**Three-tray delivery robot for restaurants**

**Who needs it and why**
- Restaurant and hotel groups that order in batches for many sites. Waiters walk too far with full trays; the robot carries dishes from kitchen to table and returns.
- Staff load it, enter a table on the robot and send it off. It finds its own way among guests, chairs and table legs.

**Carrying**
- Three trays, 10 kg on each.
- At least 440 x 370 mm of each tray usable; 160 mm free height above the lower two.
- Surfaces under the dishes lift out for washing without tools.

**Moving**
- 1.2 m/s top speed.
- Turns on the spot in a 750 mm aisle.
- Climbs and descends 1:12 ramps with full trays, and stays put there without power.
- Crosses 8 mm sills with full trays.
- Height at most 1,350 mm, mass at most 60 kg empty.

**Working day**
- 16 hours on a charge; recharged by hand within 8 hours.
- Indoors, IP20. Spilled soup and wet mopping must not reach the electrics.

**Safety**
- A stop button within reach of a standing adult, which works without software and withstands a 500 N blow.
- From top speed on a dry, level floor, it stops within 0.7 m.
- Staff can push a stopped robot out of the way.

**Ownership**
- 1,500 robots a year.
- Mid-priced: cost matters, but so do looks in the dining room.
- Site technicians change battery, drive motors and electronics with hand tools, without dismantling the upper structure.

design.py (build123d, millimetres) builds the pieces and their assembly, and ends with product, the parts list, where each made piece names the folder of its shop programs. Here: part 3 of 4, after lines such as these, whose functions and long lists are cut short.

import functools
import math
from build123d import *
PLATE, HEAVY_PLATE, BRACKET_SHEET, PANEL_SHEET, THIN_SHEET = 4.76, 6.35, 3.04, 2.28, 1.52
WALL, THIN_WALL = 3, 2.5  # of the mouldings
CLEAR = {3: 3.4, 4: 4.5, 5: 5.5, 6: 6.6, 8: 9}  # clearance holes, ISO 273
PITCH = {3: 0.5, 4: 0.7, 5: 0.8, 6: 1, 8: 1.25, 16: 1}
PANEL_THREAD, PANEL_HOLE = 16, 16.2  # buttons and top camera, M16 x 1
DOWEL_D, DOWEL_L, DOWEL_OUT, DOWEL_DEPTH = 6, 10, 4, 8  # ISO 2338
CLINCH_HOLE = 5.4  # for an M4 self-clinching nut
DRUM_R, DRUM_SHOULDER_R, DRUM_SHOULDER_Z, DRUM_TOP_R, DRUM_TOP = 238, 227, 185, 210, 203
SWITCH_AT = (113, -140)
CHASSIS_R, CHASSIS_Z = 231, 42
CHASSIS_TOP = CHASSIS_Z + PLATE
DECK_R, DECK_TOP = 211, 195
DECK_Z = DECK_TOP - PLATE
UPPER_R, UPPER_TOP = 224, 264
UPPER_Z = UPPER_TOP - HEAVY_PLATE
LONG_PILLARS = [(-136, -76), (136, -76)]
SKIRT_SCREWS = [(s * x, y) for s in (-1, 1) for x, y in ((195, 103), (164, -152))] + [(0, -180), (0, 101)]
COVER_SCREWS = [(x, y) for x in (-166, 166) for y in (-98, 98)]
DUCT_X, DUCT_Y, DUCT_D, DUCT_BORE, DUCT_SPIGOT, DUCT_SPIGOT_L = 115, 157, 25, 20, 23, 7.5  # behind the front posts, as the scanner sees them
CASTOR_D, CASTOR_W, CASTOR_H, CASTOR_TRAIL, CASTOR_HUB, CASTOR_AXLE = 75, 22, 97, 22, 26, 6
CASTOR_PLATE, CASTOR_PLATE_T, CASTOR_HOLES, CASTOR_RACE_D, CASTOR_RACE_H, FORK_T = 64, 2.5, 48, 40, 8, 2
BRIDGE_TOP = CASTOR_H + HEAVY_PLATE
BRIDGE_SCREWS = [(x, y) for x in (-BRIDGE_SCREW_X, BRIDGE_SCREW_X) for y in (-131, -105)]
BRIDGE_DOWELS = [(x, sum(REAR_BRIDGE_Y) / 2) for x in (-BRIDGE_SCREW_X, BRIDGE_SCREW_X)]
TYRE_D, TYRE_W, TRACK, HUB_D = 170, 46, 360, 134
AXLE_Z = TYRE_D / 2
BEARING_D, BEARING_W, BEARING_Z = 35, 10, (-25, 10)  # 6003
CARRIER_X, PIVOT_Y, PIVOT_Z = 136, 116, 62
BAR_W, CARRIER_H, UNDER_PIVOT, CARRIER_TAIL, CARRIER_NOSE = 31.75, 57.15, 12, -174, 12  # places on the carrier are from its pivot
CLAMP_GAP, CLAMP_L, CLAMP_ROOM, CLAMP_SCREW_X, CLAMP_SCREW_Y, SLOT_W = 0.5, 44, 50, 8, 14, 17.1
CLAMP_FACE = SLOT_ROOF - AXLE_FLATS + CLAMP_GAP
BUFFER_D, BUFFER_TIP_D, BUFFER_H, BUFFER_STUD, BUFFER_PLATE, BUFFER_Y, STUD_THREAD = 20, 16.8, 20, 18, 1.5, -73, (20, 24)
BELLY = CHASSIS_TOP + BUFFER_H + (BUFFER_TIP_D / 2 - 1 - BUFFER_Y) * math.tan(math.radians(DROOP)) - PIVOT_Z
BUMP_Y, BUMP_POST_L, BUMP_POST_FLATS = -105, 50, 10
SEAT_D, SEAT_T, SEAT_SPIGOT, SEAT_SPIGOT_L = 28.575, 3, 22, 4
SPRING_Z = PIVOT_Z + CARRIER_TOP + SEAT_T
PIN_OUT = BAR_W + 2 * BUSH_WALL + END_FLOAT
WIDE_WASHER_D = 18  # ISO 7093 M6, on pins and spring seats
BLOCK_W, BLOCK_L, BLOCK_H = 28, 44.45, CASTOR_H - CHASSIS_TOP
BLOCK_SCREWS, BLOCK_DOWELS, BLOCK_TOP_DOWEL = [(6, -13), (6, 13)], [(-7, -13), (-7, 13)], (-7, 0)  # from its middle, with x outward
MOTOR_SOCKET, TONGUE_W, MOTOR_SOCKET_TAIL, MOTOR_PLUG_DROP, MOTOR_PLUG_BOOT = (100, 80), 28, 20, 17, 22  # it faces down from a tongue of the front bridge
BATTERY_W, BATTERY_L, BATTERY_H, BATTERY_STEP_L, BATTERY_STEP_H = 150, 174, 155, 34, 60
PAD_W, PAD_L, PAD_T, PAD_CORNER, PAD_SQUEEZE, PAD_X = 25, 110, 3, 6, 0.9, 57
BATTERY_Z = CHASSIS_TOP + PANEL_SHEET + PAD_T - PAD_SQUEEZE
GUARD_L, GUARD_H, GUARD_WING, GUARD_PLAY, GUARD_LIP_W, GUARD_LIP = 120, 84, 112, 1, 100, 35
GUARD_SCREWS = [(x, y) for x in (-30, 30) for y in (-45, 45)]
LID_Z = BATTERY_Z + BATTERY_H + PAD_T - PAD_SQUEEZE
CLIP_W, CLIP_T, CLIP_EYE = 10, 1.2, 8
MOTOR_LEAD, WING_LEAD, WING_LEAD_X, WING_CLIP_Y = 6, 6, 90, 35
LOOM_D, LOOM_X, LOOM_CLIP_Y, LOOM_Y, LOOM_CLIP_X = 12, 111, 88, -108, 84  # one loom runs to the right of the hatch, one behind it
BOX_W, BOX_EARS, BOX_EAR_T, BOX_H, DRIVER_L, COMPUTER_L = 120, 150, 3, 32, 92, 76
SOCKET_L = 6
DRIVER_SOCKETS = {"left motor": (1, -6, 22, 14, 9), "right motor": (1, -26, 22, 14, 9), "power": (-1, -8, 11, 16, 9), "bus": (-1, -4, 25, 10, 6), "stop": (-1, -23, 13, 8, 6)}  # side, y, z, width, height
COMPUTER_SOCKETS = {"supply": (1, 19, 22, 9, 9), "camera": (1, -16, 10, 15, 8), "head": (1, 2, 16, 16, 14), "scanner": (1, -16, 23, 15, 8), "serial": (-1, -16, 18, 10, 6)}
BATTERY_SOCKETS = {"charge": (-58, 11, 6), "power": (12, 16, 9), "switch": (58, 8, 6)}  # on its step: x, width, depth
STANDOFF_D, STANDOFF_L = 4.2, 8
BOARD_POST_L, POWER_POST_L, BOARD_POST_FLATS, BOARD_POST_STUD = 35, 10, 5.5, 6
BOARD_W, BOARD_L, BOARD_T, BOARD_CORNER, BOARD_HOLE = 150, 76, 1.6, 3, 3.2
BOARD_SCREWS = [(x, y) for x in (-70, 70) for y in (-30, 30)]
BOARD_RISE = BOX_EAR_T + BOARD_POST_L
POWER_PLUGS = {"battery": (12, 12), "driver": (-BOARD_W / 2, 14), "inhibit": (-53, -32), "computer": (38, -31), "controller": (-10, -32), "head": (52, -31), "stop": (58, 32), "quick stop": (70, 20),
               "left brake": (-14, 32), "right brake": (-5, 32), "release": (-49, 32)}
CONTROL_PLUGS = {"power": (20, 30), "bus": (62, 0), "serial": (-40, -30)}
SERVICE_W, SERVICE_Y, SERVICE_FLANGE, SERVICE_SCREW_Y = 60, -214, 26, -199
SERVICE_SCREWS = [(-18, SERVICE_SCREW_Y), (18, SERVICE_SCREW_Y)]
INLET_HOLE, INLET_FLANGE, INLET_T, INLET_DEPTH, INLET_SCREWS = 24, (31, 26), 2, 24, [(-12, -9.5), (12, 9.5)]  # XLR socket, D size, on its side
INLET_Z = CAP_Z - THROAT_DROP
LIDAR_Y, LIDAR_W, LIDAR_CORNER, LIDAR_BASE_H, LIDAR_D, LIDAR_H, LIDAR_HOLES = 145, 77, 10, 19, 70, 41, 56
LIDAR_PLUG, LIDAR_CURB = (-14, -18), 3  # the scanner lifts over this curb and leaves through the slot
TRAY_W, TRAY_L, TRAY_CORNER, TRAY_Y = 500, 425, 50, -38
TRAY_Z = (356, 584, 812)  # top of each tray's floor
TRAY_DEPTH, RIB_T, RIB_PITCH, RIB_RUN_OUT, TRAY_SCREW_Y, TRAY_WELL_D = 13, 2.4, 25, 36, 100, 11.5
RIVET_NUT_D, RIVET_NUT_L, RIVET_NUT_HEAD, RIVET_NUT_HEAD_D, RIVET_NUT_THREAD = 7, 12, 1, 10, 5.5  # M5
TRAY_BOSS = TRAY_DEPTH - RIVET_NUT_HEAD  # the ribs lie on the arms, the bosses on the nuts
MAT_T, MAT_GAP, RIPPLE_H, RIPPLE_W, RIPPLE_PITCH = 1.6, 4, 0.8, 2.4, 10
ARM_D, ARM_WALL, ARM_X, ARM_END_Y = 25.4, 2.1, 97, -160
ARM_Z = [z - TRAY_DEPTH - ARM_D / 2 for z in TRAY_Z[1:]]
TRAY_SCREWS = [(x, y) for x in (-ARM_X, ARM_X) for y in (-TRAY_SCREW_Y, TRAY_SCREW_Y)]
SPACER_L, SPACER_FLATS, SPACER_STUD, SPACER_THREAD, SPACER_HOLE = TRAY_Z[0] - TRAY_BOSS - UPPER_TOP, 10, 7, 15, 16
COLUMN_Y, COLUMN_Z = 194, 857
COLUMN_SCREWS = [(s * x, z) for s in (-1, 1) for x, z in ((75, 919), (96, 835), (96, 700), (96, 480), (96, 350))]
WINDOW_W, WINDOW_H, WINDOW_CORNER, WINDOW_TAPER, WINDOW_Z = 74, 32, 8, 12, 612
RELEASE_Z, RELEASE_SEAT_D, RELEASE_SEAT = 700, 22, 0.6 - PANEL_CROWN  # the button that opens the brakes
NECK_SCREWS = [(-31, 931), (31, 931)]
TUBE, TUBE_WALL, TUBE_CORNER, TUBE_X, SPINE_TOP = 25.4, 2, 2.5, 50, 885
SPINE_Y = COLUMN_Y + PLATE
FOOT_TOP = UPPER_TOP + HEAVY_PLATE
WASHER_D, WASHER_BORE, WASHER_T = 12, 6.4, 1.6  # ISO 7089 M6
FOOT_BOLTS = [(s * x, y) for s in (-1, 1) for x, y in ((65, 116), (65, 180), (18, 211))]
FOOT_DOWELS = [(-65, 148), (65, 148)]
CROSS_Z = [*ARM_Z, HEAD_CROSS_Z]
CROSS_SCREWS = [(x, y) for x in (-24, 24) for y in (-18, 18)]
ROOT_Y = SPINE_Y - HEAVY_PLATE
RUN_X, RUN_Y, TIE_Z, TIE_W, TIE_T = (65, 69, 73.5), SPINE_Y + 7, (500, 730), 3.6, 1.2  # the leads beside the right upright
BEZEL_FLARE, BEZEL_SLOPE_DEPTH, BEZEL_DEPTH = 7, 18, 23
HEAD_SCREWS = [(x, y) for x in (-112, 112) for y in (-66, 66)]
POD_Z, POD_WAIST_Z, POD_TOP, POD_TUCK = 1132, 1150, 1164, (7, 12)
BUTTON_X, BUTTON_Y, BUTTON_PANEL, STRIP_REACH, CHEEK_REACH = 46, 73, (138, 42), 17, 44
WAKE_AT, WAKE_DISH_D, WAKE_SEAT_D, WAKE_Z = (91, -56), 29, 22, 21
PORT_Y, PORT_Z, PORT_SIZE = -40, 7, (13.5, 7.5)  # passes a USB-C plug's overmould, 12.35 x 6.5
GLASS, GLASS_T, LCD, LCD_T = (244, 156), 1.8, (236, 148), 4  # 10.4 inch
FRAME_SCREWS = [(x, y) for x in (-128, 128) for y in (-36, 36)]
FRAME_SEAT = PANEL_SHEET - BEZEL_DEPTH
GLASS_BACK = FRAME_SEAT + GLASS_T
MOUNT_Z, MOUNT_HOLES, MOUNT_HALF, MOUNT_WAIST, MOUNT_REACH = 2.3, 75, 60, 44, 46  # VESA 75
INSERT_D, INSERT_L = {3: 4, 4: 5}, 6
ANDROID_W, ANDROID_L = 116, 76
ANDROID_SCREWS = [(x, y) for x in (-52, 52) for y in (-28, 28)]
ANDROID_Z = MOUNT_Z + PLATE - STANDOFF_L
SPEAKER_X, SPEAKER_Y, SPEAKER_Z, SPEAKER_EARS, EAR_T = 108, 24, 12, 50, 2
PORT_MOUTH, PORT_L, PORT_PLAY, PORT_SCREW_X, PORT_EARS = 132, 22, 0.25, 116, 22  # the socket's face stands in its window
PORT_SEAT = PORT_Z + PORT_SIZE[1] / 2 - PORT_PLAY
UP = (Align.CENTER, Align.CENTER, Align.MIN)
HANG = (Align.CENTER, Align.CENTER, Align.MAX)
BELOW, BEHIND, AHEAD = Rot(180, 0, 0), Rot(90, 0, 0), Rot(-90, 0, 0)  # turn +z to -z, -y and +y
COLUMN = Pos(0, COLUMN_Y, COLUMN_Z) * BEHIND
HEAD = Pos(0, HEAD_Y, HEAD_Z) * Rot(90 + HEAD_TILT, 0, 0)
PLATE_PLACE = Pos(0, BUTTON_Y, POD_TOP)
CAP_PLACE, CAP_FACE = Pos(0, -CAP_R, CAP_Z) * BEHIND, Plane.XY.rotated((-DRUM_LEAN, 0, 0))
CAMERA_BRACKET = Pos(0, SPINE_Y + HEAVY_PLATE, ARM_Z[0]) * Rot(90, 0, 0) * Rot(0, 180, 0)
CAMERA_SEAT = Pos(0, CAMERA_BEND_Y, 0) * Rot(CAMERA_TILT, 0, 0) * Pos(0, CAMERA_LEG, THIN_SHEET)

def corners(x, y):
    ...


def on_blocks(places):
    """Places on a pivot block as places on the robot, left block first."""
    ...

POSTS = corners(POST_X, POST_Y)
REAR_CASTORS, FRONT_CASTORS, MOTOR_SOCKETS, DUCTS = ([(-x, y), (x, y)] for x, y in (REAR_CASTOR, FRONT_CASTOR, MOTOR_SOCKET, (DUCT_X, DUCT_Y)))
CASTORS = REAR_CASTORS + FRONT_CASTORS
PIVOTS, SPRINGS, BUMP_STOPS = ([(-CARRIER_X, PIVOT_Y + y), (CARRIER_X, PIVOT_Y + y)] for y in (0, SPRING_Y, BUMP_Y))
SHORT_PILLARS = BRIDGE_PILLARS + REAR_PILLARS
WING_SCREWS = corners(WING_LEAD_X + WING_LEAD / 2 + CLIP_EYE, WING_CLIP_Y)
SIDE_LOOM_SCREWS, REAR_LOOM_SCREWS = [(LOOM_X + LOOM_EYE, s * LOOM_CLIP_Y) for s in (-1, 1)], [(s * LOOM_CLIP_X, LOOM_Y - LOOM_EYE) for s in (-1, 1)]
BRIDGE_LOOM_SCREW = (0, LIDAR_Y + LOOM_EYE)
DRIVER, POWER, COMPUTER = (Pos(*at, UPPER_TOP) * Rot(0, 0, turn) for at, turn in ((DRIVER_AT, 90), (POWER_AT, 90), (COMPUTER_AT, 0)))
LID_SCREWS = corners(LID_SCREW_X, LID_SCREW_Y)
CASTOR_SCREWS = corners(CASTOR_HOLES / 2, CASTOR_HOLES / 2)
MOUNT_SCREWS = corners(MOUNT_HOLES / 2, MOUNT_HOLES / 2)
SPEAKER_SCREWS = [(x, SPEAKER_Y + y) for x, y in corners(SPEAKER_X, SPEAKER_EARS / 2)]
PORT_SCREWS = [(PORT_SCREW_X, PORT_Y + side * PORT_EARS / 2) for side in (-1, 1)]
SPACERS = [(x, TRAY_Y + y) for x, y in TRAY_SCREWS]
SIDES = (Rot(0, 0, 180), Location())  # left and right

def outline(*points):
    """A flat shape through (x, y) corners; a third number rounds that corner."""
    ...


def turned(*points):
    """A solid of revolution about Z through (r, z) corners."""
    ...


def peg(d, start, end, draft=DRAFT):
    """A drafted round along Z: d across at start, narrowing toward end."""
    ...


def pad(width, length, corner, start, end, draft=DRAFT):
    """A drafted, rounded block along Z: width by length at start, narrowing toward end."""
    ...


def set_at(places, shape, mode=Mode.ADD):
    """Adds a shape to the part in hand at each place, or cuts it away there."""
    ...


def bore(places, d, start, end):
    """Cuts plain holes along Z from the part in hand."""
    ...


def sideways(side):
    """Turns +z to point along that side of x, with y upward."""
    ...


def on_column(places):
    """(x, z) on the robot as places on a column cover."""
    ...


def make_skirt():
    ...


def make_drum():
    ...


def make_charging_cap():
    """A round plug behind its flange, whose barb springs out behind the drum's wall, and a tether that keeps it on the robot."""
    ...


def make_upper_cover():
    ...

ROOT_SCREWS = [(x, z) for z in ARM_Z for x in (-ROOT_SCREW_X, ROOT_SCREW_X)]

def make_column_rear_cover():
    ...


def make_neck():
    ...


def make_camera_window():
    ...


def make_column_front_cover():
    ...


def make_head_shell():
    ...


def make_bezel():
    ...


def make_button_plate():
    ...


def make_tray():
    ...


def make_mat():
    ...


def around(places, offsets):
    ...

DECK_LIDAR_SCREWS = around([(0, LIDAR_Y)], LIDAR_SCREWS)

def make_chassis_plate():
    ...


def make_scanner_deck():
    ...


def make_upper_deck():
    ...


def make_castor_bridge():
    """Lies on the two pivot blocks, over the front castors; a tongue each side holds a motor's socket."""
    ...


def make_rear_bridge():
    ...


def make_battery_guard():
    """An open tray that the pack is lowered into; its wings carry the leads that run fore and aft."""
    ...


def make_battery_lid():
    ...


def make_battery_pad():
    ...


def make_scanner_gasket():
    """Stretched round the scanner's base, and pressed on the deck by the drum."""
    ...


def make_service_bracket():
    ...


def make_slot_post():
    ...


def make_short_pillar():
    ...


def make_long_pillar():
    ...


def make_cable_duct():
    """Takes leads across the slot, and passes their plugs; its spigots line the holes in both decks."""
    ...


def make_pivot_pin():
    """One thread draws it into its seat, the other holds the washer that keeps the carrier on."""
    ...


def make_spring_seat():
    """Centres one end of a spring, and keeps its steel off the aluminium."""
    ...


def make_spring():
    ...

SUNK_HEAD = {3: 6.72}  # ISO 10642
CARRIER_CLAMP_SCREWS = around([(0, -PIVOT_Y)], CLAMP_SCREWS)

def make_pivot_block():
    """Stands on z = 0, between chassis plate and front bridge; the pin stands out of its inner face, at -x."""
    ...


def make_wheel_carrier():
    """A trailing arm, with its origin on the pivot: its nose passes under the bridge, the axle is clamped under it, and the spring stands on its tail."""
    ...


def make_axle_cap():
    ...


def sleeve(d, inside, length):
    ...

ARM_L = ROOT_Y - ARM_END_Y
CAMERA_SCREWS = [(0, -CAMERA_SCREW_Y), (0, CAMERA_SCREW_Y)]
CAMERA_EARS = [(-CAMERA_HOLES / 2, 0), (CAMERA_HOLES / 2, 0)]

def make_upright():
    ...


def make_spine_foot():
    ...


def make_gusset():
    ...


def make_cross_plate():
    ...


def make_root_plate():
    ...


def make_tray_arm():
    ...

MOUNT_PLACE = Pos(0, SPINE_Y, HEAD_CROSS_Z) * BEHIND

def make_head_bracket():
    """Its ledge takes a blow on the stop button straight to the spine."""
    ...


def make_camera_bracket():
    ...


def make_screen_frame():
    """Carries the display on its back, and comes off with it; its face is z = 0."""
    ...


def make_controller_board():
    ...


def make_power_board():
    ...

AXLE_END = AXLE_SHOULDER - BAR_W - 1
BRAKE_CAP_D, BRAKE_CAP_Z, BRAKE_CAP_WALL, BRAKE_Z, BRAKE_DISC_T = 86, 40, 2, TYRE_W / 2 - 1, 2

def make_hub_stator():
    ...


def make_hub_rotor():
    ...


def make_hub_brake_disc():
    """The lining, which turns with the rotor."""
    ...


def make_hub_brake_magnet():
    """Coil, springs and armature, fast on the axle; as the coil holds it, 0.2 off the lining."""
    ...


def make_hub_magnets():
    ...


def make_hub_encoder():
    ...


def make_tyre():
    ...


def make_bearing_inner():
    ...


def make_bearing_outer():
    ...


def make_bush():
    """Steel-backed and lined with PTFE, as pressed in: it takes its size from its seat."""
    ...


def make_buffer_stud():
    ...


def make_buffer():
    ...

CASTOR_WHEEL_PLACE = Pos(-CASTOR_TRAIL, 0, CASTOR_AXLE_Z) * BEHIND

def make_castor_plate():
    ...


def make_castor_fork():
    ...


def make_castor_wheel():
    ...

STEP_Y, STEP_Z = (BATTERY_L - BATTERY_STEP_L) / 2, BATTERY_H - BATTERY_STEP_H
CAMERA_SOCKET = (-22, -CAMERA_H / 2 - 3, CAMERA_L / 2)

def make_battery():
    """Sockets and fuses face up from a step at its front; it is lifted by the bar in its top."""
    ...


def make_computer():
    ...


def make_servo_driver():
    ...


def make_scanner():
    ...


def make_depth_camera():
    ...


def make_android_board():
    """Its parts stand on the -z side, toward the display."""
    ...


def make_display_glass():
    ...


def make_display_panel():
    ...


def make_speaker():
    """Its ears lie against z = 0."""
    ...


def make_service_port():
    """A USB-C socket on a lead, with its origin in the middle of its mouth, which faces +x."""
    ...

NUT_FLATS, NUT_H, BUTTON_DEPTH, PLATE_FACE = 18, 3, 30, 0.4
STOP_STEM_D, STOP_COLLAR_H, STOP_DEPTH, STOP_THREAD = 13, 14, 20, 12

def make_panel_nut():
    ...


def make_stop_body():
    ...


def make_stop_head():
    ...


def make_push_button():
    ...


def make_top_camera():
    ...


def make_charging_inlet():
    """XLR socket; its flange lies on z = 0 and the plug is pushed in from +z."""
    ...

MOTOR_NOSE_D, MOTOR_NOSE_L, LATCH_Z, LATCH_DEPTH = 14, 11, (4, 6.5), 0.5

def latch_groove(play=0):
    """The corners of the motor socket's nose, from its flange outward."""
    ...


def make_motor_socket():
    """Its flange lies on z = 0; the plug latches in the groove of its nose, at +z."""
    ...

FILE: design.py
def make_motor_plug():
    """As it sits on its socket, with its lead leaving toward +y."""
    inside, outside, top = MOTOR_NOSE_D / 2 + 0.05, MOTOR_NOSE_D / 2 + 1.1, MOTOR_PLUG_DROP + 7
    with BuildPart() as body:
        add(turned((0, MOTOR_NOSE_L), (0, top), (outside + 1, top, 2), (outside + 1, MOTOR_NOSE_L + 1), (outside, MOTOR_NOSE_L), (outside, 2.5), (inside, 2.5), *latch_groove(0.05), (inside, MOTOR_NOSE_L)))
        with PolarLocations(outside, 6):  # slits between its latch fingers
            Box(4, 1, MOTOR_NOSE_L, align=UP, mode=Mode.SUBTRACT)
        with Locations((0, inside - 0.5, MOTOR_NOSE_L)):  # key
            Box(1.8, 1.6, 2.5, align=HANG)
        set_at([Pos(0, 0, MOTOR_PLUG_DROP) * AHEAD], peg(MOTOR_LEAD + 5, 0, MOTOR_PLUG_BOOT, 4))
    return body.part


def p_clip(d):
    """Its screw is at the origin; the leads run along Y, on its -x side."""
    loop, reach = d / 2 + CLIP_T, d / 2 + CLIP_EYE
    with BuildPart() as clip:
        with BuildSketch(Plane.XZ):
            add(outline((CLIP_W / 2, 0), (CLIP_W / 2, 2 * CLIP_T), (-reach, 2 * CLIP_T), (-reach, 0)))
            with Locations((-reach, loop)):
                Circle(loop)
                Circle(d / 2, mode=Mode.SUBTRACT)
        extrude(amount=CLIP_W / 2, both=True)
        bore([(0, 0)], CLEAR[4], 0, 2 * CLIP_T)
    return clip.part


def make_cable_tie():
    """Drawn round the right upright and the leads beside it, with its origin on the upright's axis."""
    half, x, y = TUBE / 2, RUN_X[-1] - TUBE_X, RUN_Y - SPINE_Y - TUBE / 2
    with BuildSketch() as bundle:
        with BuildLine() as held:
            add(Pos(x, y) * Edge.make_circle(2.5))
            add([Pos(*corner) * Edge.make_circle(TUBE_CORNER) for corner in corners(half - TUBE_CORNER, half - TUBE_CORNER)])
        make_hull(held.edges())
    with BuildPart() as tie:
        extrude(offset(bundle.sketch, TIE_T, mode=Mode.PRIVATE) - bundle.sketch, TIE_W / 2, both=True)
        with Locations((-half, 0, 0)):
            Box(4.6, 6.4, 6.2, align=(Align.MAX, Align.CENTER, Align.CENTER))
    return tie.part


def make_arm_plug():
    outside, inside = ARM_D / 2, ARM_D / 2 - ARM_WALL + 0.02
    with BuildPart() as plug:
        Sphere(outside, arc_size1=0, align=UP)
        add(turned((inside - 3, 0), (inside - 1.4, 0), (inside - 1.4, -13), (inside - 3, -13)))
        set_at([(0, 0, -z) for z in (3, 6.5, 10)], turned((inside - 1.5, 0), (inside, 0), (inside, -0.6), (inside - 1.5, -1.8)))  # ribs, as the tube presses them
    return plug.part


def insert(d):
    return turned((d / 2, 0), (INSERT_D[d] / 2, 0), (INSERT_D[d] / 2, -INSERT_L), (d / 2, -INSERT_L))


def make_clinch_nut():
    return turned((2, -0.9), (CLINCH_HOLE / 2, -0.9), (CLINCH_HOLE / 2, 0), (3.95, 0), (3.95, 2), (2, 2))


def make_dowel():
    with BuildPart() as dowel:
        Cylinder(DOWEL_D / 2, DOWEL_L, align=UP)
        chamfer(dowel.edges().filter_by(GeomType.CIRCLE), 0.6)
    return dowel.part


def make_rivet_nut():
    """As sold; once set, its neck folds to a collar behind the tube's wall."""
    body, head, neck = RIVET_NUT_D / 2, RIVET_NUT_HEAD_D / 2, RIVET_NUT_THREAD - RIVET_NUT_L
    return turned((2.8, RIVET_NUT_HEAD), (head, RIVET_NUT_HEAD), (head, 0), (body, 0), (body, 0.4 - RIVET_NUT_L), (body - 0.4, -RIVET_NUT_L), (5 / 2, -RIVET_NUT_L), (5 / 2, neck), (2.8, neck))


def hex_spacer(d, length, flats, stud, tapped):
    """Without a stud, it is tapped at both ends."""
    with BuildPart() as spacer:
        Cylinder(0.59 * flats, length, align=UP)
        chamfer(spacer.edges().filter_by(GeomType.CIRCLE), 0.08 * flats)
        with BuildSketch():
            RegularPolygon(flats / 2, 6, major_radius=False, rotation=30)
        extrude(amount=length, mode=Mode.INTERSECT)
        core, relief, tip = d / 2 - 0.65 * PITCH[d], 1.5 * PITCH[d], 0.6 * PITCH[d]
        if stud:
            add(turned((0, 0), (core, 0), (core, -relief), (d / 2, -relief), (d / 2, tip - stud), (d / 2 - tip, -stud), (0, -stud)))
        else:
            bore([(0, 0)], d, 0, tapped)
        bore([(0, 0)], d, length - tapped, length)
    return spacer.part


# Bought: screws, with the face that bears at z = 0

BUTTON_HEADS = {3: (5.7, 1.65, 2), 4: (7.6, 2.2, 2.5), 5: (9.5, 2.75, 3), 6: (10.5, 3.3, 4), 8: (14, 4.4, 5)}  # ISO 7380: across, high, key
FLANGES = {6: (13.6, 1.2), 8: (17.8, 1.5)}  # ISO 7380-2: across, thick
CAP_HEADS = {5: (8.5, 5, 4), 6: (10, 6, 5)}  # ISO 4762

def keyed(head, d, length, top, key):
    with BuildPart() as screw:
        add(turned((0, -length), (0.4 * d, -length), (d / 2, 0.1 * d - length), *head, (0, top)))
        with BuildSketch(Plane.XY.offset(top)):
            RegularPolygon(key / 2, 6, major_radius=False)
        extrude(amount=-0.55 * key, mode=Mode.SUBTRACT)
    return screw.part


@functools.cache
def button_screw(d, length):
    across, high, key = BUTTON_HEADS[d]
    return keyed([(d / 2, 0), (across / 2, 0), (across / 2, 0.3 * high, 0.2 * high), (0.3 * across, high)], d, length, high, key)


@functools.cache
def flanged_screw(d, length):
    (across, high, key), (flange, thick) = BUTTON_HEADS[d], FLANGES[d]
    return keyed([(d / 2, 0), (flange / 2, 0), (flange / 2, thick, 0.4), (across / 2, thick), (0.3 * across, high)], d, length, high, key)


@functools.cache
def cap_screw(d, length):
    across, high, key = CAP_HEADS[d]
    return keyed([(d / 2, 0), (across / 2, 0), (across / 2, 0.9 * high), (across / 2 - 0.1 * high, high)], d, length, high, key)


def sunk_screw(d, length):
    return keyed([(d / 2, (d - SUNK_HEAD[d]) / 2), (SUNK_HEAD[d] / 2, 0)], d, length, 0, BUTTON_HEADS[d][2])


@functools.cache
def tapping_screw(length):
    with BuildPart() as screw:
        add(turned((0, -length), (0.3, -length), (1.45, 2.3 - length), (1.45, 0), (2.75, 0), (2.75, 1.4), (1.8, 2.4), (0, 2.4)))
        with Locations((0, 0, 2.4), Pos(0, 0, 2.4) * Rot(0, 0, 90)):
            Box(3, 0.7, 1.5, align=HANG, mode=Mode.SUBTRACT)
    return screw.part


# What it carries

PLATE_SIZE, PLATE_H, BOWL_D, BOWL_H, CUP_D, CUP_H, TALL_CUP_H, DOME_H = (314, 260), 24, 128, 60, 90, 135, 137, 48
DIVIDER_R, DIVIDER_Y, DIVIDER_TURN, DIVIDER_TOP, DIVIDER_FOOT = 220, -4, 42, 8, 30  # one curved ridge, and two that fan out from its middle
BOWL_FOOT_R, BOWL_FOOT_H, BOWL_RINGS, BOWL_NOTCH = 30, 7, range(24, 56, 7), 12


def make_dinner_plate():
    """With four compartments."""
    width, length = PLATE_SIZE
    dish = pad(width, length, length / 2 - 1, PLATE_H, 0, 45)
    ridge = [(-DIVIDER_FOOT / 2, 1), (DIVIDER_FOOT / 2, 1), (DIVIDER_TOP / 2, PLATE_H - 2, 3), (-DIVIDER_TOP / 2, PLATE_H - 2, 3)]
    with BuildPart() as dividers:
        set_at([(0, DIVIDER_Y + DIVIDER_R)], turned(*[(DIVIDER_R + p[0], *p[1:]) for p in ridge]))
        for side in (-1, 1):
            with BuildSketch(Plane(Pos(0, DIVIDER_Y - 2, -0.5) * Rot(0, 0, side * DIVIDER_TURN) * BEHIND)):
                add(outline(*ridge))
            extrude(amount=length)
        add(pad(width - 6, length - 6, length / 2 - 4, PLATE_H, 2, 45), mode=Mode.INTERSECT)
    with BuildPart() as plate:
        add(dish)
        add(pad(width - 12, length - 12, length / 2 - 7, PLATE_H, 3, 45), mode=Mode.SUBTRACT)
        add(dividers.part)
    return plate.part


def make_bowl():
    """Ringed outside, on a notched foot."""
    rim = BOWL_D / 2
    with BuildPart() as bowl:
        with Locations((0, 0, rim + 1)):
            Sphere(rim)
        Cylinder(BOWL_FOOT_R, 2 * BOWL_FOOT_H, align=UP)
        for z in BOWL_RINGS:
            with Locations((0, 0, z)):
                Torus(math.sqrt((rim - 1.4) ** 2 - (rim + 1 - z) ** 2), 2)
        with Locations((0, 0, rim + 1)):
            Sphere(rim - 4, mode=Mode.SUBTRACT)
        with PolarLocations(BOWL_FOOT_R, 3):
            Box(BOWL_NOTCH / 2, BOWL_NOTCH, BOWL_FOOT_H - 3, align=UP, mode=Mode.SUBTRACT)
        split(bisect_by=Plane.XY.offset(BOWL_H), keep=Keep.BOTTOM)
    return bowl.part


def make_cup():
    rim = CUP_D / 2
    return turned((0, 0), (30, 0), (rim - 1, CUP_H - 8), (rim + 1, CUP_H - 8), (rim + 1, CUP_H - 2), (rim - 4, CUP_H), (rim - 6, CUP_H - 4), (16, CUP_H - 4), (14, CUP_H), (0, CUP_H))


def make_tall_cup():
    rim = CUP_D / 2
    return turned((0, 0), (30, 0), (rim - 2, TALL_CUP_H), (0, TALL_CUP_H))


def make_dome_lid():
    rim = CUP_D / 2
    return turned((rim - 4, 0), (rim + 2, 0), (rim + 2, 5), (rim - 2, 6), (rim - 2, DOME_H, 36), (6, DOME_H), (6, DOME_H - 1), (rim - 3, DOME_H - 1, 35), (rim - 3, 4))


# Where the units stand

WHEELS = [side * Pos(TRACK / 2, 0, AXLE_Z) * sideways(1) for side in SIDES]
CARRIERS = [Pos(x, y, PIVOT_Z) for x, y in PIVOTS]
BLOCKS = [Pos(x, y, CHASSIS_TOP) * side for (x, y), side in zip(on_blocks([(0, 0)]), SIDES)]
PIN_AXES = [block * Pos(-BLOCK_W / 2, 0, PIVOT_Z - CHASSIS_TOP) * sideways(1) for block in BLOCKS]  # z runs outward from the inner face
SEATS = [*[Pos(x, y, SPRING_Z - SEAT_T) for x, y in SPRINGS], *[Pos(x, y, DECK_Z) * BELOW for x, y in SPRINGS]]
SOCKETS = [Pos(x, y, CASTOR_H) * BELOW for x, y in MOTOR_SOCKETS]
CASTOR_PLACES = [Pos(x, y, CASTOR_H) * Rot(0, 0, -90) for x, y in CASTORS]
CONTROL_BOARD, POWER_BOARD = COMPUTER * Pos(0, 0, BOARD_RISE), POWER * Pos(0, 0, POWER_POST_L)
TRAYS = [Pos(0, TRAY_Y, z) for z in TRAY_Z]
ARMS = [Pos(x, ROOT_Y, z) * BEHIND for z in ARM_Z for x in (-ARM_X, ARM_X)]
INLET = Pos(0, SERVICE_Y, INLET_Z) * BEHIND
WING_CLIPS = [Pos(x, y, CHASSIS_TOP + GUARD_H) * SIDES[x > 0] for x, y in WING_SCREWS]
LOOM_CLIPS = [Pos(*BRIDGE_LOOM_SCREW, BRIDGE_TOP) * Rot(0, 0, 90), *[Pos(x, y, UPPER_TOP) for x, y in SIDE_LOOM_SCREWS], *[Pos(x, y, UPPER_TOP) * Rot(0, 0, -90) for x, y in REAR_LOOM_SCREWS]]
RELEASE = COLUMN * Pos(0, RELEASE_Z - COLUMN_Z, RELEASE_SEAT) * BELOW
STOP = PLATE_PLACE * Pos(-BUTTON_X, 0, -PLATE_FACE)
TOP_CAMERA = PLATE_PLACE * Pos(BUTTON_X, 0, -PLATE_FACE)
WAKE = HEAD * Pos(*WAKE_AT, WAKE_Z)
SCREEN_PLACE = HEAD * Pos(0, 0, -BEZEL_DEPTH)
SERVED = MAT_T + RIPPLE_H
DINNER_PLATES = [(-57, -69, 3), (-56, -44, 85), (-73, -46, 93)]  # x, y and turn on each tray
BOWLS = [(1, 165, -105), (2, 140, -135)]  # tray, x, y
CUP_AT, TALL_CUPS = (191, -89), [(199, 12), (98, 20)]  # on the lowest tray, and on the top one


def placed(shape, places, z=0, turn=Location(), on=Location()):
    """Copies of a shape at (x, y) places and one height, in the frame on."""
    return [on * Pos(x, y, z) * turn * shape for x, y in places]


def at_each(frames, shape):
    return [frame * shape for frame in frames]


def copies(name, last, first=1):
    return [f"{name}-{k}" for k in range(first, last + 1)]


def share(name, count, k):
    """The k-th lot of count copies."""
    return copies(name, count * (k + 1), count * k + 1)


def put(names, way, travel):
    return {"put": [names] if isinstance(names, str) else names, "from": list(way), "travel": travel}


def lead(d, *points, finish="black rubber", starts_on="frame"):
    """A cable through corner points, each rounded to just over three diameters."""
    points = [Vector(p) for p in points]
    ways = [(b - a).normalized() for a, b in zip(points, points[1:])]
    through = [(points[0], ways[0])]
    for corner, before, after in zip(points[1:], ways, ways[1:]):
        reach = max(3.2 * d * math.tan(math.radians(before.get_angle(after)) / 2), 2)
        through += [(corner - before * reach, before), (corner + after * reach, after)]
    through.append((points[-1], ways[-1]))
    kept = [through[0], *[b for a, b in zip(through, through[1:]) if (b[0] - a[0]).length > 0.8]]
    bodies = [starts_on if k < 3 else "frame" for k in range(len(kept))]
    return {"d": d, "finish": finish, "through": [[body, [round(v, 2) for v in p], [round(v, 3) for v in w]] for body, (p, w) in zip(bodies, kept)]}


def in_head(x, y, z):
    return tuple((HEAD * Pos(x, y, z)).position)


def plug(board, place, z=None):
    """A board's upright plug, or the point over it at height z."""
    x, y, top = (board * Pos(*place, BOARD_T)).position
    return (x, y, z or top)


def into_socket(box, socket, reach, across=0):
    """A lead's last corner, so far in front of a socket in a box's side, and its end."""
    side, y, z, _, _ = socket
    return [tuple((box * Pos(side * (BOX_W / 2 + SOCKET_L + out), y + across, z)).position) for out in (reach, 0)]


def into_battery(name, z, across=0):
    x = BATTERY_SOCKETS[name][0] + across
    return [(x, STEP_Y, z), (x, STEP_Y, BATTERY_Z + STEP_Z + SOCKET_L)]


def wing(side, u=0):
    """A lead's way forward through the two clips on one wing of the battery's guard."""
    return [(side * (WING_LEAD_X + u), y, CHASSIS_TOP + GUARD_H + CLIP_T + WING_LEAD / 2) for y in (-WING_CLIP_Y - 14, WING_CLIP_Y + 14)]


def bridge_loom(u, v):
    """A lead's way leftward through the clip on the front bridge, so far off the bundle's axis."""
    return [(x, LIDAR_Y + u, BRIDGE_TOP + CLIP_T + LOOM_D / 2 + v) for x in (50, -50)]


def side_loom(u, v):
    """Its way forward through the two clips to the right of the hatch."""
    return [(LOOM_X + u, y, UPPER_TOP + CLIP_T + LOOM_D / 2 + v) for y in (-LOOM_CLIP_Y - 12, LOOM_CLIP_Y + 12)]


def rear_loom(u, v):
    """Its way leftward through the two clips behind the hatch."""
    return [(x, LOOM_Y + u, UPPER_TOP + CLIP_T + LOOM_D / 2 + v) for x in (LOOM_CLIP_X + 10, -LOOM_CLIP_X - 10)]


def up_duct(side, u, v, start, end):
    return [(side * DUCT_X + u, DUCT_Y + v, z) for z in (start, end)]


def harness():
    """Every lead, from plug to plug."""
    power = lambda name, *z: plug(POWER_BOARD, POWER_PLUGS[name], *z)
    control = lambda name, *z: plug(CONTROL_BOARD, CONTROL_PLUGS[name], *z)
    driver = lambda name, *way: into_socket(DRIVER, DRIVER_SOCKETS[name], *way)
    computer = lambda name, *way: into_socket(COMPUTER, COMPUTER_SOCKETS[name], *way)
    down_to = lambda z, ends: [(*ends[0][:2], z), *ends]
    axle, pole, (socket_x, socket_y) = TRACK / 2 + AXLE_END, 3.6, MOTOR_SOCKET
    tail = lambda side, z, u=0, v=0: [(side * socket_x + u, socket_y + v, height) for height in (CASTOR_H + MOTOR_SOCKET_TAIL, z)]
    turn_z, motor_z = SPINE_TOP + 12, UPPER_TOP + DRIVER_SOCKETS["left motor"][2]
    stop_x, power_x, data_x = RUN_X
    neck = lambda x, head_x: [(x, RUN_Y, turn_z + x - stop_x), in_head(head_x, -135, -2)]
    board_z, board_x, board_y = ANDROID_Z - BOARD_T - 4, ANDROID_W / 2, ANDROID_L / 2
    button_z = POD_TOP - STOP_DEPTH + 3
    in_pod = lambda x: [(x, BUTTON_Y + PANEL_THREAD / 2 - 0.5, button_z), (x, BUTTON_Y + 25, button_z), in_head(x, 70, 6)]
    camera = lambda drop: tuple((CAMERA_BRACKET * CAMERA_SEAT * Pos(*CAMERA_SOCKET) * Pos(0, -drop, 0)).position)
    scanner, release = (LIDAR_PLUG[0], LIDAR_Y + LIDAR_PLUG[1]), tuple((RELEASE * Pos(3, 0, 1 - BUTTON_DEPTH)).position)
    nook = (TUBE_X + TUBE / 2 + 1.9, SPINE_Y + 3.2)
    inlet = lambda x, z, lane: [(x, SERVICE_Y + INLET_DEPTH - 2, z), (x, -179, z), (lane, -179, z)]
    leads = []
    for side, hand in ((-1, "left"), (1, "right")):  # each motor's own lead: phases, encoder and brake, with a free span for the carrier's travel
        leads.append(lead(MOTOR_LEAD, (side * axle, 0, AXLE_Z), (side * (axle - 19.5), 0, AXLE_Z), (side * (axle - 19.5), 19.5, AXLE_Z), starts_on=f"{hand} carrier"))
        leads[-1]["through"].append(["frame", [side * socket_x, socket_y - MOTOR_PLUG_BOOT, CASTOR_H - MOTOR_PLUG_DROP], [0, 1, 0]])
    for way, colour in ((-1, "red rubber"), (1, "black rubber")):  # a 4 mm2 pair from the pack to the power board
        x, y, z = power("battery")
        u = BATTERY_SOCKETS["power"][0] + way * pole
        leads.append(lead(4, *reversed(into_battery("power", 181, way * pole)), (u, 101 - 2.2 * way, 181), (46 + way, 101 - 2.2 * way, 181), (74 + 1.5 * way, 150 - 2.2 * way, 170), *up_duct(1, 2.2 * way, 4.5 - 2.2 * way, 170, 317 - 2.2 * way),
                          (x, y + 40, 317 - 2.2 * way), (x, y + way * pole, 317 - 2.2 * way), (x, y + way * pole, z + 15), finish=colour))
    for way, colour in ((1, "red rubber"), (-1, "black rubber")):  # and one on to the driver; red is plus in both
        x, y, z = power("driver")
        leads.append(lead(4, (x + way * pole, y, z + 4), (x + way * pole, LOOM_Y - 2.1 * way, z + 4), (114, LOOM_Y - 2.1 * way, z + 4), *rear_loom(-2.1 * way, 3), *driver("power", 42 + 2.1 * way, way * pole), finish=colour))
    return leads + [
        lead(MOTOR_LEAD, *tail(-1, 138), (-122, 112, 148), *up_duct(-1, -3.5, 0, 160, motor_z), *driver("left motor", 40)),
        lead(MOTOR_LEAD, *tail(1, 138), (124, 108, 138), (108, 143, 120), *bridge_loom(-2, -1.5), *up_duct(-1, 3.5, 0, 112, motor_z), *driver("right motor", 40)),
        lead(2.5, *tail(-1, 127, 4.5), (-80, 100, 127), (-74, 140, 118), *reversed(bridge_loom(2.5, 2.5)), (100, 160, 118), *up_duct(1, 1.5, -7, 140, 308), (120, 60, 308), power("left brake", 308), power("left brake")),
        lead(2.5, *tail(1, 150, -4.5), (112, 104, 156), *up_duct(1, -1.5, -7, 160, 304), (124, 60, 304), power("right brake", 304), power("right brake")),
        lead(4, *inlet(-4, INLET_Z, -WING_LEAD_X), (-WING_LEAD_X, -100, 135), *wing(-1), (-88, STEP_Y, 178), *into_battery("charge", 178)),
        lead(2, *inlet(0, INLET_Z - 3.8, 92), (92, -100, 135), *wing(1, 1.8), (116, 72, 160), (126, 120, 164), *up_duct(1, 7, -3, 164, 311), (170, 60, 311), power("inhibit", 311), power("inhibit")),
        lead(3, (*SWITCH_AT, DRUM_TOP - BUTTON_DEPTH), (*SWITCH_AT, 160), (88, -90, 154), *wing(1, -1), (86, STEP_Y, 174), *into_battery("switch", 174)),
        lead(4, (*scanner, DECK_TOP - SOCKET_L), (*scanner, 124), (16, 156, 124), (22, 160, 160), (60, 160, 160), (80, 150, 146), *up_duct(1, -6, -4.5, 146, 280), (114.7, 126, 276), *reversed(side_loom(3.7, 0.2)), *computer("scanner", 54)),  # with slack to lift the scanner out
        lead(5, control("power"), control("power", 324), (120, -120, 324), (180, -70, 322), power("controller", 322), power("controller")),
        lead(4, control("serial"), control("serial", 320), *down_to(320, computer("serial", 44))),
        lead(4, power("computer"), power("computer", 303), (168, 20, 303), (160, -90, 303), (120, -108, 290), (81, -108, 286), *computer("supply", 15)),
        lead(4, control("bus"), control("bus", 323), (-110, -160, 323), *driver("bus", 60)),
        lead(2.5, power("quick stop"), power("quick stop", 287), (116, 74, 287), (LOOM_X, 40, 280), (LOOM_X, 10, 275), (LOOM_X, LOOM_Y + 5.5, 275), *rear_loom(4, -1.5), (-112, LOOM_Y + 6, 269), *driver("stop", 28)),
        lead(4, power("head"), power("head", 299), (136, 104, 296), (95, 134, 290), (power_x, 180, 289), (power_x, RUN_Y, 289), *neck(power_x, 1), in_head(1, -80, -2), in_head(1, -60, board_z), in_head(1, -board_y, board_z)),
        lead(5, *reversed(computer("head", LOOM_X - 3.3 - BOX_W / 2 - SOCKET_L)), (LOOM_X - 3.3, -116, 270), *side_loom(-3.3, -1), (96, 150, 283), (data_x, RUN_Y, 283), *neck(data_x, 10), in_head(10, -80, -2), in_head(10, -60, board_z), in_head(10, -board_y, board_z), finish="blue rubber"),
        lead(4, power("stop"), power("stop", 294), (90, 130, 294), (stop_x, 180, 294), (stop_x, RUN_Y, 294), *neck(stop_x, -8), in_head(-8, -62, -2), in_head(-72, -62, -2), in_head(-72, 52, 2), *reversed(in_pod(-BUTTON_X)), finish="yellow rubber"),
        lead(3, power("release"), power("release", 299), (112, -20, 299), (108, 80, 299), (86, 130, 299), (nook[0], 180, 299), (*nook, 299), (*nook, 660), (nook[0], SPINE_Y - 8, 680), (release[0], SPINE_Y - 8, RELEASE_Z), release),
        lead(4, *reversed(computer("camera", 48)), *side_loom(1.3, -3.6), (102, 146, 277), (83, RUN_Y, 279), (83, RUN_Y, 390), (70, SPINE_Y - 6, 420), (28, SPINE_Y - 6, 450), (22, SPINE_Y + 16, 490), camera(24), camera(0)),
        lead(3, *in_pod(BUTTON_X), in_head(36, 54, board_z), in_head(36, board_y, board_z)),
        lead(2, in_head(WAKE_AT[0] - 3, WAKE_AT[1], WAKE_Z - BUTTON_DEPTH + 1), in_head(74, WAKE_AT[1], board_z - 1), in_head(74, -16, board_z), in_head(board_x, -16, board_z)),
        lead(2, in_head(PORT_MOUTH - PORT_L, PORT_Y + 2, PORT_Z), in_head(82, PORT_Y + 2, PORT_Z), in_head(80, -4, board_z), in_head(board_x, -4, board_z)),
        *[lead(2, in_head(side * (SPEAKER_X - 10), SPEAKER_Y, SPEAKER_Z - 4), in_head(side * 86, SPEAKER_Y, SPEAKER_Z - 4), in_head(side * 80, 14, board_z), in_head(side * board_x, 14, board_z)) for side in (-1, 1)],
        lead(1, *[in_head(x, y, GLASS_BACK + LCD_T + 1) for x, y in ((-20, -21), (-20, -12), (-90, -12), (-90, 8), (-20, 8), (-20, 20))], in_head(-20, 20, board_z + 1), finish="white plastic"),
    ]


if __name__ == "__main__":
    m3x6, m3x8, m4x6, m4x8, m6x12, m6x14, m6x16 = (button_screw(*size) for size in ((3, 6), (3, 8), (4, 6), (4, 8), (6, 12), (6, 14), (6, 16)))
    nut, standoff, dowel, pillar_screw, post_screw = make_panel_nut(), sleeve(STANDOFF_D, 3, STANDOFF_L), make_dowel(), flanged_screw(6, 12), flanged_screw(8, 16)
    push_button, tapper, dinner_plate, bowl_shape = make_push_button(), tapping_screw(9.5), make_dinner_plate(), make_bowl()
    wide_washer = sleeve(WIDE_WASHER_D, WASHER_BORE, WASHER_T)
    assembly = Compound(children=[
        Pos(0, 0, CHASSIS_Z) * make_chassis_plate(),  # Chassis plate-1
        Pos(0, 0, CASTOR_H) * make_castor_bridge(),  # Castor bridge-1
        Pos(0, 0, CHASSIS_TOP) * make_rear_bridge(),  # Rear bridge-1
        *placed(m6x12, BRIDGE_SCREWS, CHASSIS_Z, BELOW),  # Bridge screw
        *at_each(CASTOR_PLACES, make_castor_plate()),  # Castor plate
        *at_each(CASTOR_PLACES, make_castor_fork()),  # Castor fork
        *at_each([c * CASTOR_WHEEL_PLACE for c in CASTOR_PLACES], make_castor_wheel()),  # Castor wheel
        *placed(button_screw(6, 8), around(CASTORS, CASTOR_SCREWS), CASTOR_H - CASTOR_PLATE_T, BELOW),  # Castor screw
        *placed(make_short_pillar(), SHORT_PILLARS, BRIDGE_TOP),  # Short pillar
        *placed(make_long_pillar(), LONG_PILLARS, CHASSIS_TOP),  # Long pillar
        *placed(pillar_screw, SHORT_PILLARS, CASTOR_H, BELOW),  # Pillar screw
        *placed(pillar_screw, LONG_PILLARS, CHASSIS_Z, BELOW),  # Pillar screw
        *placed(pillar_screw, LONG_PILLARS, DECK_TOP),  # Pillar screw
        *at_each(BLOCKS, make_pivot_block()),  # Pivot block
        *placed(m6x16, on_blocks(BLOCK_SCREWS), CHASSIS_Z, BELOW),  # Chassis screw
        *placed(m6x16, on_blocks(BLOCK_SCREWS), BRIDGE_TOP),  # Block screw
        *at_each([axis * Pos(0, 0, -PIN_OUT) for axis in PIN_AXES], make_pivot_pin()),  # Pivot pin
        *at_each([axis * Pos(0, 0, -PIN_OUT) * BELOW for axis in PIN_AXES], wide_washer),  # Pin washer
        *at_each([axis * end for axis in PIN_AXES for end in (Pos(0, 0, BLOCK_W), Pos(0, 0, -PIN_OUT - WASHER_T) * BELOW)], m6x14),  # Pin screw
        *at_each(CARRIERS, make_wheel_carrier()),  # Wheel carrier
        *at_each([c * Pos(side * BAR_W / 2, 0, 0) * sideways(side) for c in CARRIERS for side in (-1, 1)], make_bush()),  # Pivot bush
        *at_each([c * Pos(0, BUFFER_Y, BELLY) for c in CARRIERS], make_buffer()),  # Rebound stop
        *at_each([c * Pos(0, BUFFER_Y, BELLY) for c in CARRIERS], make_buffer_stud()),  # Rebound stop stud
        *placed(hex_spacer(6, BUMP_POST_L, BUMP_POST_FLATS, 0, STUD_THREAD[0]), BUMP_STOPS, DECK_Z - BUMP_POST_L),  # Bump post
        *placed(make_buffer(), BUMP_STOPS, DECK_Z - BUMP_POST_L),  # Bump stop
        *placed(make_buffer_stud(), BUMP_STOPS, DECK_Z - BUMP_POST_L),  # Bump stop stud
        *placed(make_spring(), SPRINGS, SPRING_Z),  # Spring
        *at_each(SEATS, make_spring_seat()),  # Spring seat
        *at_each([place * Pos(0, 0, SEAT_T + SEAT_SPIGOT_L) for place in SEATS], wide_washer),  # Seat washer
        *at_each([place * Pos(0, 0, SEAT_T + SEAT_SPIGOT_L + WASHER_T) for place in SEATS], m6x16),  # Seat screw
        *placed(dowel, on_blocks(BLOCK_DOWELS), CHASSIS_TOP - DOWEL_OUT),  # Dowel
        *placed(dowel, on_blocks([BLOCK_TOP_DOWEL]), CASTOR_H + DOWEL_OUT - DOWEL_L),  # Dowel
        *placed(dowel, BRIDGE_DOWELS, CHASSIS_TOP - DOWEL_OUT),  # Dowel
        *placed(dowel, FOOT_DOWELS, UPPER_TOP + DOWEL_OUT - DOWEL_L),  # Dowel
        *at_each([c * Pos(0, -PIVOT_Y, CLAMP_FACE - CLAMP_GAP - HEAVY_PLATE) for c in CARRIERS], make_axle_cap()),  # Axle cap
        *at_each([c * Pos(x, y, CLAMP_FACE - CLAMP_GAP - HEAVY_PLATE) * BELOW for c in CARRIERS for x, y in CARRIER_CLAMP_SCREWS], cap_screw(5, 20)),  # Clamp screw
        *at_each(WHEELS, make_hub_stator()),  # Hub motor stator
        *at_each(WHEELS, make_hub_rotor()),  # Hub motor rotor
        *at_each(WHEELS, make_hub_magnets()),  # Hub motor magnets
        *at_each([w * Pos(0, 0, 4) for w in WHEELS], make_hub_encoder()),  # Hub motor encoder
        *at_each([w * Pos(0, 0, z) for w in WHEELS for z in BEARING_Z], make_bearing_inner()),  # Hub bearing inner ring
        *at_each([w * Pos(0, 0, z) for w in WHEELS for z in BEARING_Z], make_bearing_outer()),  # Hub bearing outer ring
        *at_each([w * Pos(0, 0, BRAKE_Z) for w in WHEELS], make_hub_brake_disc()),  # Hub brake disc
        *at_each([w * Pos(0, 0, BRAKE_Z + BRAKE_DISC_T + 0.2) for w in WHEELS], make_hub_brake_magnet()),  # Hub brake magnet
        *at_each(WHEELS, make_tyre()),  # Tyre
        *at_each(SOCKETS, make_motor_socket()),  # Motor socket
        *at_each(SOCKETS, make_motor_plug()),  # Motor plug
        *placed(make_battery_pad(), [(-PAD_X, 0), (PAD_X, 0)], BATTERY_Z - PAD_T),  # Battery pad
        *placed(make_battery_pad(), [(x, -BATTERY_STEP_L / 2) for x in (-PAD_X, PAD_X)], BATTERY_Z + BATTERY_H),  # Battery pad
        Pos(0, 0, BATTERY_Z) * make_battery(),  # Battery-1
        Pos(0, 0, CHASSIS_TOP) * make_battery_guard(),  # Battery guard-1
        *placed(m4x8, GUARD_SCREWS, CHASSIS_Z, BELOW),  # Guard screw
        Pos(0, 0, LID_Z) * make_battery_lid(),  # Battery lid-1
        *placed(button_screw(4, 25), LID_SCREWS, LID_Z + BRACKET_SHEET),  # Lid screw
        *placed(make_clinch_nut(), LID_SCREWS, DECK_Z, BELOW),  # Lid nut
        Pos(0, SERVICE_Y, CHASSIS_TOP) * make_service_bracket(),  # Service bracket-1
        *placed(m3x8, SERVICE_SCREWS, CHASSIS_Z, BELOW),  # Service screw
        *placed(m3x8, SERVICE_SCREWS, DECK_TOP),  # Service screw
        INLET * make_charging_inlet(),  # Charging inlet-1
        *placed(m3x6, INLET_SCREWS, INLET_T, on=INLET),  # Inlet screw
        COMPUTER * make_computer(),  # Navigation computer-1
        DRIVER * make_servo_driver(),  # Servo driver-1
        *placed(m3x8, BOARD_SCREWS, BOX_EAR_T, on=DRIVER),  # Driver screw
        *at_each(WING_CLIPS, p_clip(WING_LEAD)),  # Lead clip
        *at_each(LOOM_CLIPS, p_clip(LOOM_D)),  # Loom clip
        *at_each([clip * Pos(0, 0, 2 * CLIP_T) for clip in WING_CLIPS + LOOM_CLIPS], m4x8),  # Clip screw
        *placed(hex_spacer(3, BOARD_POST_L, BOARD_POST_FLATS, BOARD_POST_STUD, BOARD_POST_STUD), BOARD_SCREWS, BOX_EAR_T, on=COMPUTER),  # Board post
        *placed(hex_spacer(3, POWER_POST_L, BOARD_POST_FLATS, BOARD_POST_STUD, BOARD_POST_STUD), BOARD_SCREWS, on=POWER),  # Power post
        CONTROL_BOARD * make_controller_board(),  # Controller board-1
        POWER_BOARD * make_power_board(),  # Power board-1
        *at_each([board * Pos(x, y, BOARD_T) for board in (CONTROL_BOARD, POWER_BOARD) for x, y in BOARD_SCREWS], m3x6),  # Board screw
        Pos(0, 0, DECK_Z) * make_scanner_deck(),  # Scanner deck-1
        *placed(flanged_screw(6, 16), SHORT_PILLARS + BUMP_STOPS, DECK_TOP),  # Deck screw
        Pos(0, LIDAR_Y, DECK_TOP) * make_scanner(),  # Laser scanner-1
        *placed(button_screw(3, 10), DECK_LIDAR_SCREWS, DECK_Z, BELOW),  # Scanner screw
        *placed(make_slot_post(), POSTS, DECK_TOP),  # Slot post
        *placed(post_screw, POSTS, DECK_Z, BELOW),  # Post screw
        *placed(post_screw, POSTS, UPPER_TOP),  # Post screw
        Pos(0, LIDAR_Y, DECK_TOP) * make_scanner_gasket(),  # Scanner gasket-1

        *placed(make_cable_duct(), DUCTS, DECK_TOP),  # Cable duct
        Location() * make_skirt(),  # Skirt-1
        *placed(m4x8, SKIRT_SCREWS, CHASSIS_Z - THIN_WALL, BELOW),  # Skirt screw
        Location() * make_drum(),  # Drum-1
        Pos(*SWITCH_AT, DRUM_TOP) * push_button,  # Main switch-1
        Pos(*SWITCH_AT, DRUM_TOP - WALL) * nut,  # Panel nut-1
        CAP_PLACE * make_charging_cap(),  # Charging cap-1
        Pos(0, 0, UPPER_Z) * make_upper_deck(),  # Upper deck-1
        Location() * make_upper_cover(),  # Upper cover-1
        *placed(m4x8, COVER_SCREWS, UPPER_TOP + THIN_WALL),  # Cover screw
        Pos(0, 0, UPPER_TOP) * make_spine_foot(),  # Spine foot-1
        *placed(sleeve(WASHER_D, WASHER_BORE, WASHER_T), FOOT_BOLTS, FOOT_TOP),  # Foot washer
        *placed(cap_screw(6, 14), FOOT_BOLTS, FOOT_TOP + WASHER_T),  # Foot bolt
        *placed(make_upright(), [(x, SPINE_Y + TUBE / 2) for x in (-TUBE_X, TUBE_X)], FOOT_TOP),  # Upright
        *placed(make_gusset(), [(x - PLATE / 2, SPINE_Y) for x in (-TUBE_X, TUBE_X)], FOOT_TOP, sideways(1)),  # Gusset
        *at_each([Pos(0, SPINE_Y + HEAVY_PLATE, z) * BEHIND for z in CROSS_Z], make_cross_plate()),  # Cross plate
        *at_each([Pos(TUBE_X, SPINE_Y + TUBE / 2, z) for z in TIE_Z], make_cable_tie()),  # Cable tie
        *at_each([Pos(0, SPINE_Y, z) * BEHIND for z in ARM_Z], make_root_plate()),  # Root plate
        *at_each([Pos(x, ROOT_Y, z + y) * BEHIND for z in ARM_Z for x, y in CROSS_SCREWS], m6x14),  # Root screw
        *at_each(ARMS, make_tray_arm()),  # Tray arm
        *at_each([arm * Pos(0, 0, ARM_L) for arm in ARMS], make_arm_plug()),  # Arm plug
        *at_each([tray * Pos(x, y, -TRAY_DEPTH) for tray in TRAYS[1:] for x, y in TRAY_SCREWS], make_rivet_nut()),  # Rivet nut
        CAMERA_BRACKET * make_camera_bracket(),  # Camera bracket-1
        *placed(m4x6, CAMERA_SCREWS, THIN_SHEET, on=CAMERA_BRACKET),  # Camera bracket screw
        CAMERA_BRACKET * CAMERA_SEAT * make_depth_camera(),  # Depth camera-1
        *placed(m3x6, CAMERA_EARS, -THIN_SHEET, BELOW, CAMERA_BRACKET * CAMERA_SEAT),  # Camera screw
        MOUNT_PLACE * make_head_bracket(),  # Head bracket-1
        *placed(m6x12, CROSS_SCREWS, PLATE, on=MOUNT_PLACE),  # Head bracket screw
        COLUMN * make_neck(),  # Neck-1
        *placed(m4x8, on_column(NECK_SCREWS), THIN_WALL, on=COLUMN),  # Neck screw
        COLUMN * make_column_rear_cover(),  # Column rear cover-1
        *placed(m4x8, on_column(ROOT_SCREWS), COLUMN_Y - ROOT_Y + THIN_WALL, on=COLUMN),  # Rear cover screw
        COLUMN * make_column_front_cover(),  # Column front cover-1
        COLUMN * Pos(0, WINDOW_Z - COLUMN_Z) * make_camera_window(),  # Camera window-1
        *placed(tapping_screw(13), on_column(COLUMN_SCREWS), THIN_WALL, on=COLUMN),  # Column screw
        HEAD * make_head_shell(),  # Head shell-1
        *placed(insert(4), MOUNT_SCREWS, MOUNT_Z + PLATE, BELOW, HEAD),  # Head insert
        *placed(button_screw(4, 10), MOUNT_SCREWS, MOUNT_Z, BELOW, HEAD),  # Head screw
        *placed(make_speaker(), [(x, SPEAKER_Y) for x in (-SPEAKER_X, SPEAKER_X)], SPEAKER_Z, on=HEAD),  # Speaker
        HEAD * Pos(PORT_MOUTH, PORT_Y, PORT_Z) * make_service_port(),  # Service port-1
        *placed(tapper, SPEAKER_SCREWS, SPEAKER_Z - EAR_T, BELOW, HEAD),  # Speaker screw
        *placed(tapper, PORT_SCREWS, PORT_SEAT - EAR_T, BELOW, HEAD),  # Port screw
        WAKE * push_button,  # Wake button-1
        *at_each([WAKE * Pos(0, 0, -THIN_WALL), *[p * Pos(0, 0, PLATE_FACE - THIN_WALL - PLATE) for p in (STOP, TOP_CAMERA)]], nut),  # Panel nut
        RELEASE * push_button,  # Release button-1
        *at_each([*[s * Pos(0, 0, -HEAVY_PLATE) for s in SOCKETS], RELEASE * Pos(0, 0, -WALL)], nut),  # Panel nut
        *placed(standoff, ANDROID_SCREWS, ANDROID_Z, on=HEAD),  # Standoff
        HEAD * Pos(0, 0, ANDROID_Z) * make_android_board(),  # Android board-1
        *placed(m3x6, ANDROID_SCREWS, ANDROID_Z - BOARD_T, BELOW, HEAD),  # Board screw
        HEAD * make_bezel(),  # Bezel-1
        *placed(tapper, HEAD_SCREWS, -THIN_WALL, BELOW, HEAD),  # Bezel screw
        PLATE_PLACE * make_button_plate(),  # Button plate-1
        STOP * make_stop_body(),  # Stop button body-1
        STOP * make_stop_head(),  # Stop button head-1
        TOP_CAMERA * make_top_camera(),  # Top camera-1
        *placed(insert(3), FRAME_SCREWS, FRAME_SEAT, BELOW, HEAD),  # Frame insert
        SCREEN_PLACE * make_screen_frame(),  # Screen frame-1
        *placed(sunk_screw(3, 8), FRAME_SCREWS, 0, BELOW, SCREEN_PLACE),  # Frame screw
        HEAD * Pos(0, 0, FRAME_SEAT) * make_display_glass(),  # Display glass-1
        HEAD * Pos(0, 0, GLASS_BACK) * make_display_panel(),  # Display panel-1
        *placed(hex_spacer(5, SPACER_L, SPACER_FLATS, SPACER_STUD, SPACER_THREAD), SPACERS, UPPER_TOP),  # Tray spacer
        *at_each(TRAYS, make_tray()),  # Tray
        *at_each([tray * Pos(x, y, WALL - TRAY_BOSS) for tray in TRAYS for x, y in TRAY_SCREWS], button_screw(5, 16)),  # Tray screw
        *at_each(TRAYS, make_mat()),  # Mat
        *[tray * Pos(x, y, SERVED) * Rot(0, 0, turn) * dinner_plate for tray, (x, y, turn) in zip(TRAYS, DINNER_PLATES)],  # Dinner plate
        *[TRAYS[k] * Pos(x, y, SERVED) * bowl_shape for k, x, y in BOWLS],  # Bowl
        TRAYS[0] * Pos(*CUP_AT, SERVED) * make_cup(),  # Cup-1
        *placed(make_tall_cup(), TALL_CUPS, SERVED, on=TRAYS[2]),  # Tall cup
        *placed(make_dome_lid(), TALL_CUPS, SERVED + TALL_CUP_H, on=TRAYS[2]),  # Dome lid
    ])

    def made(name, material, finish, **more):
        return {name: {"folder": name.lower().replace(" ", "_"), "material": material, "finish": finish, **more}}

    def unit(what, material, finish, grams, **more):
        return {"bought": what, "material": material, "finish": finish, "grams": grams, **more}

    def thread(male, d, start, end):
        return {"male": male, "d": d, "pitch": PITCH[d], "from": list(start), "to": list(end)}

    def barrel(length):
        return [thread(True, PANEL_THREAD, (0, 0, 0), (0, 0, length))]

    def spacer(what, metal, grams, d, length, stud, tapped):
        return unit(what, metal, metal, grams, threads=[thread(True, d, (0, 0, -1.5 * PITCH[d]), (0, 0, -stud)), thread(False, d, (0, 0, length), (0, 0, length - tapped))])

    def flanged(d, length, grams):
        return unit(f"flanged button head screw ISO 7380-2 M{d} x {length}, class 10.9", "steel, class 10.9", "zinc steel", grams, threads=[thread(True, d, (0, 0, 0), (0, 0, -length))])

    STEEL, ALUMINIUM, SHEET_ALUMINIUM = "mild steel S235", "aluminium 6061-T6", "aluminium 5052-H32"
    WHITE, BLACK, PAINT = "#e4e5ec plastic", "#141416 plastic", "black paint"
    HUB_MOTOR = "brushless hub servo motor 6.5 inch, 24 V 150 W, 6.5 N m, 200 rpm, 4096-line encoder, spring-applied brake 6 N m (12 W to open, 3 W to hold), IP54"
    CASTOR = "swivel castor, top plate 64 x 64, 75 x 22 polyurethane, 50 kg"
    STOP_BUTTON = "emergency stop button 16 mm, short body, 33 mm head, twist release, 2 NC, 3 A"
    TEA = "tall drink cup with a domed lid, filled"
    DISPLAY = "touch display 10.4 inch with cover glass, 5 W"
    PUSH_BUTTON = "vandal-proof push switch, M16 x 1 barrel, momentary, 3 A"
    MOTOR_WAYS = "3 power contacts of 20 A and 8 signal contacts, keyed"
    BUFFER = "rubber foot with stud 20 x 20, M6 x 18, 16 kg"
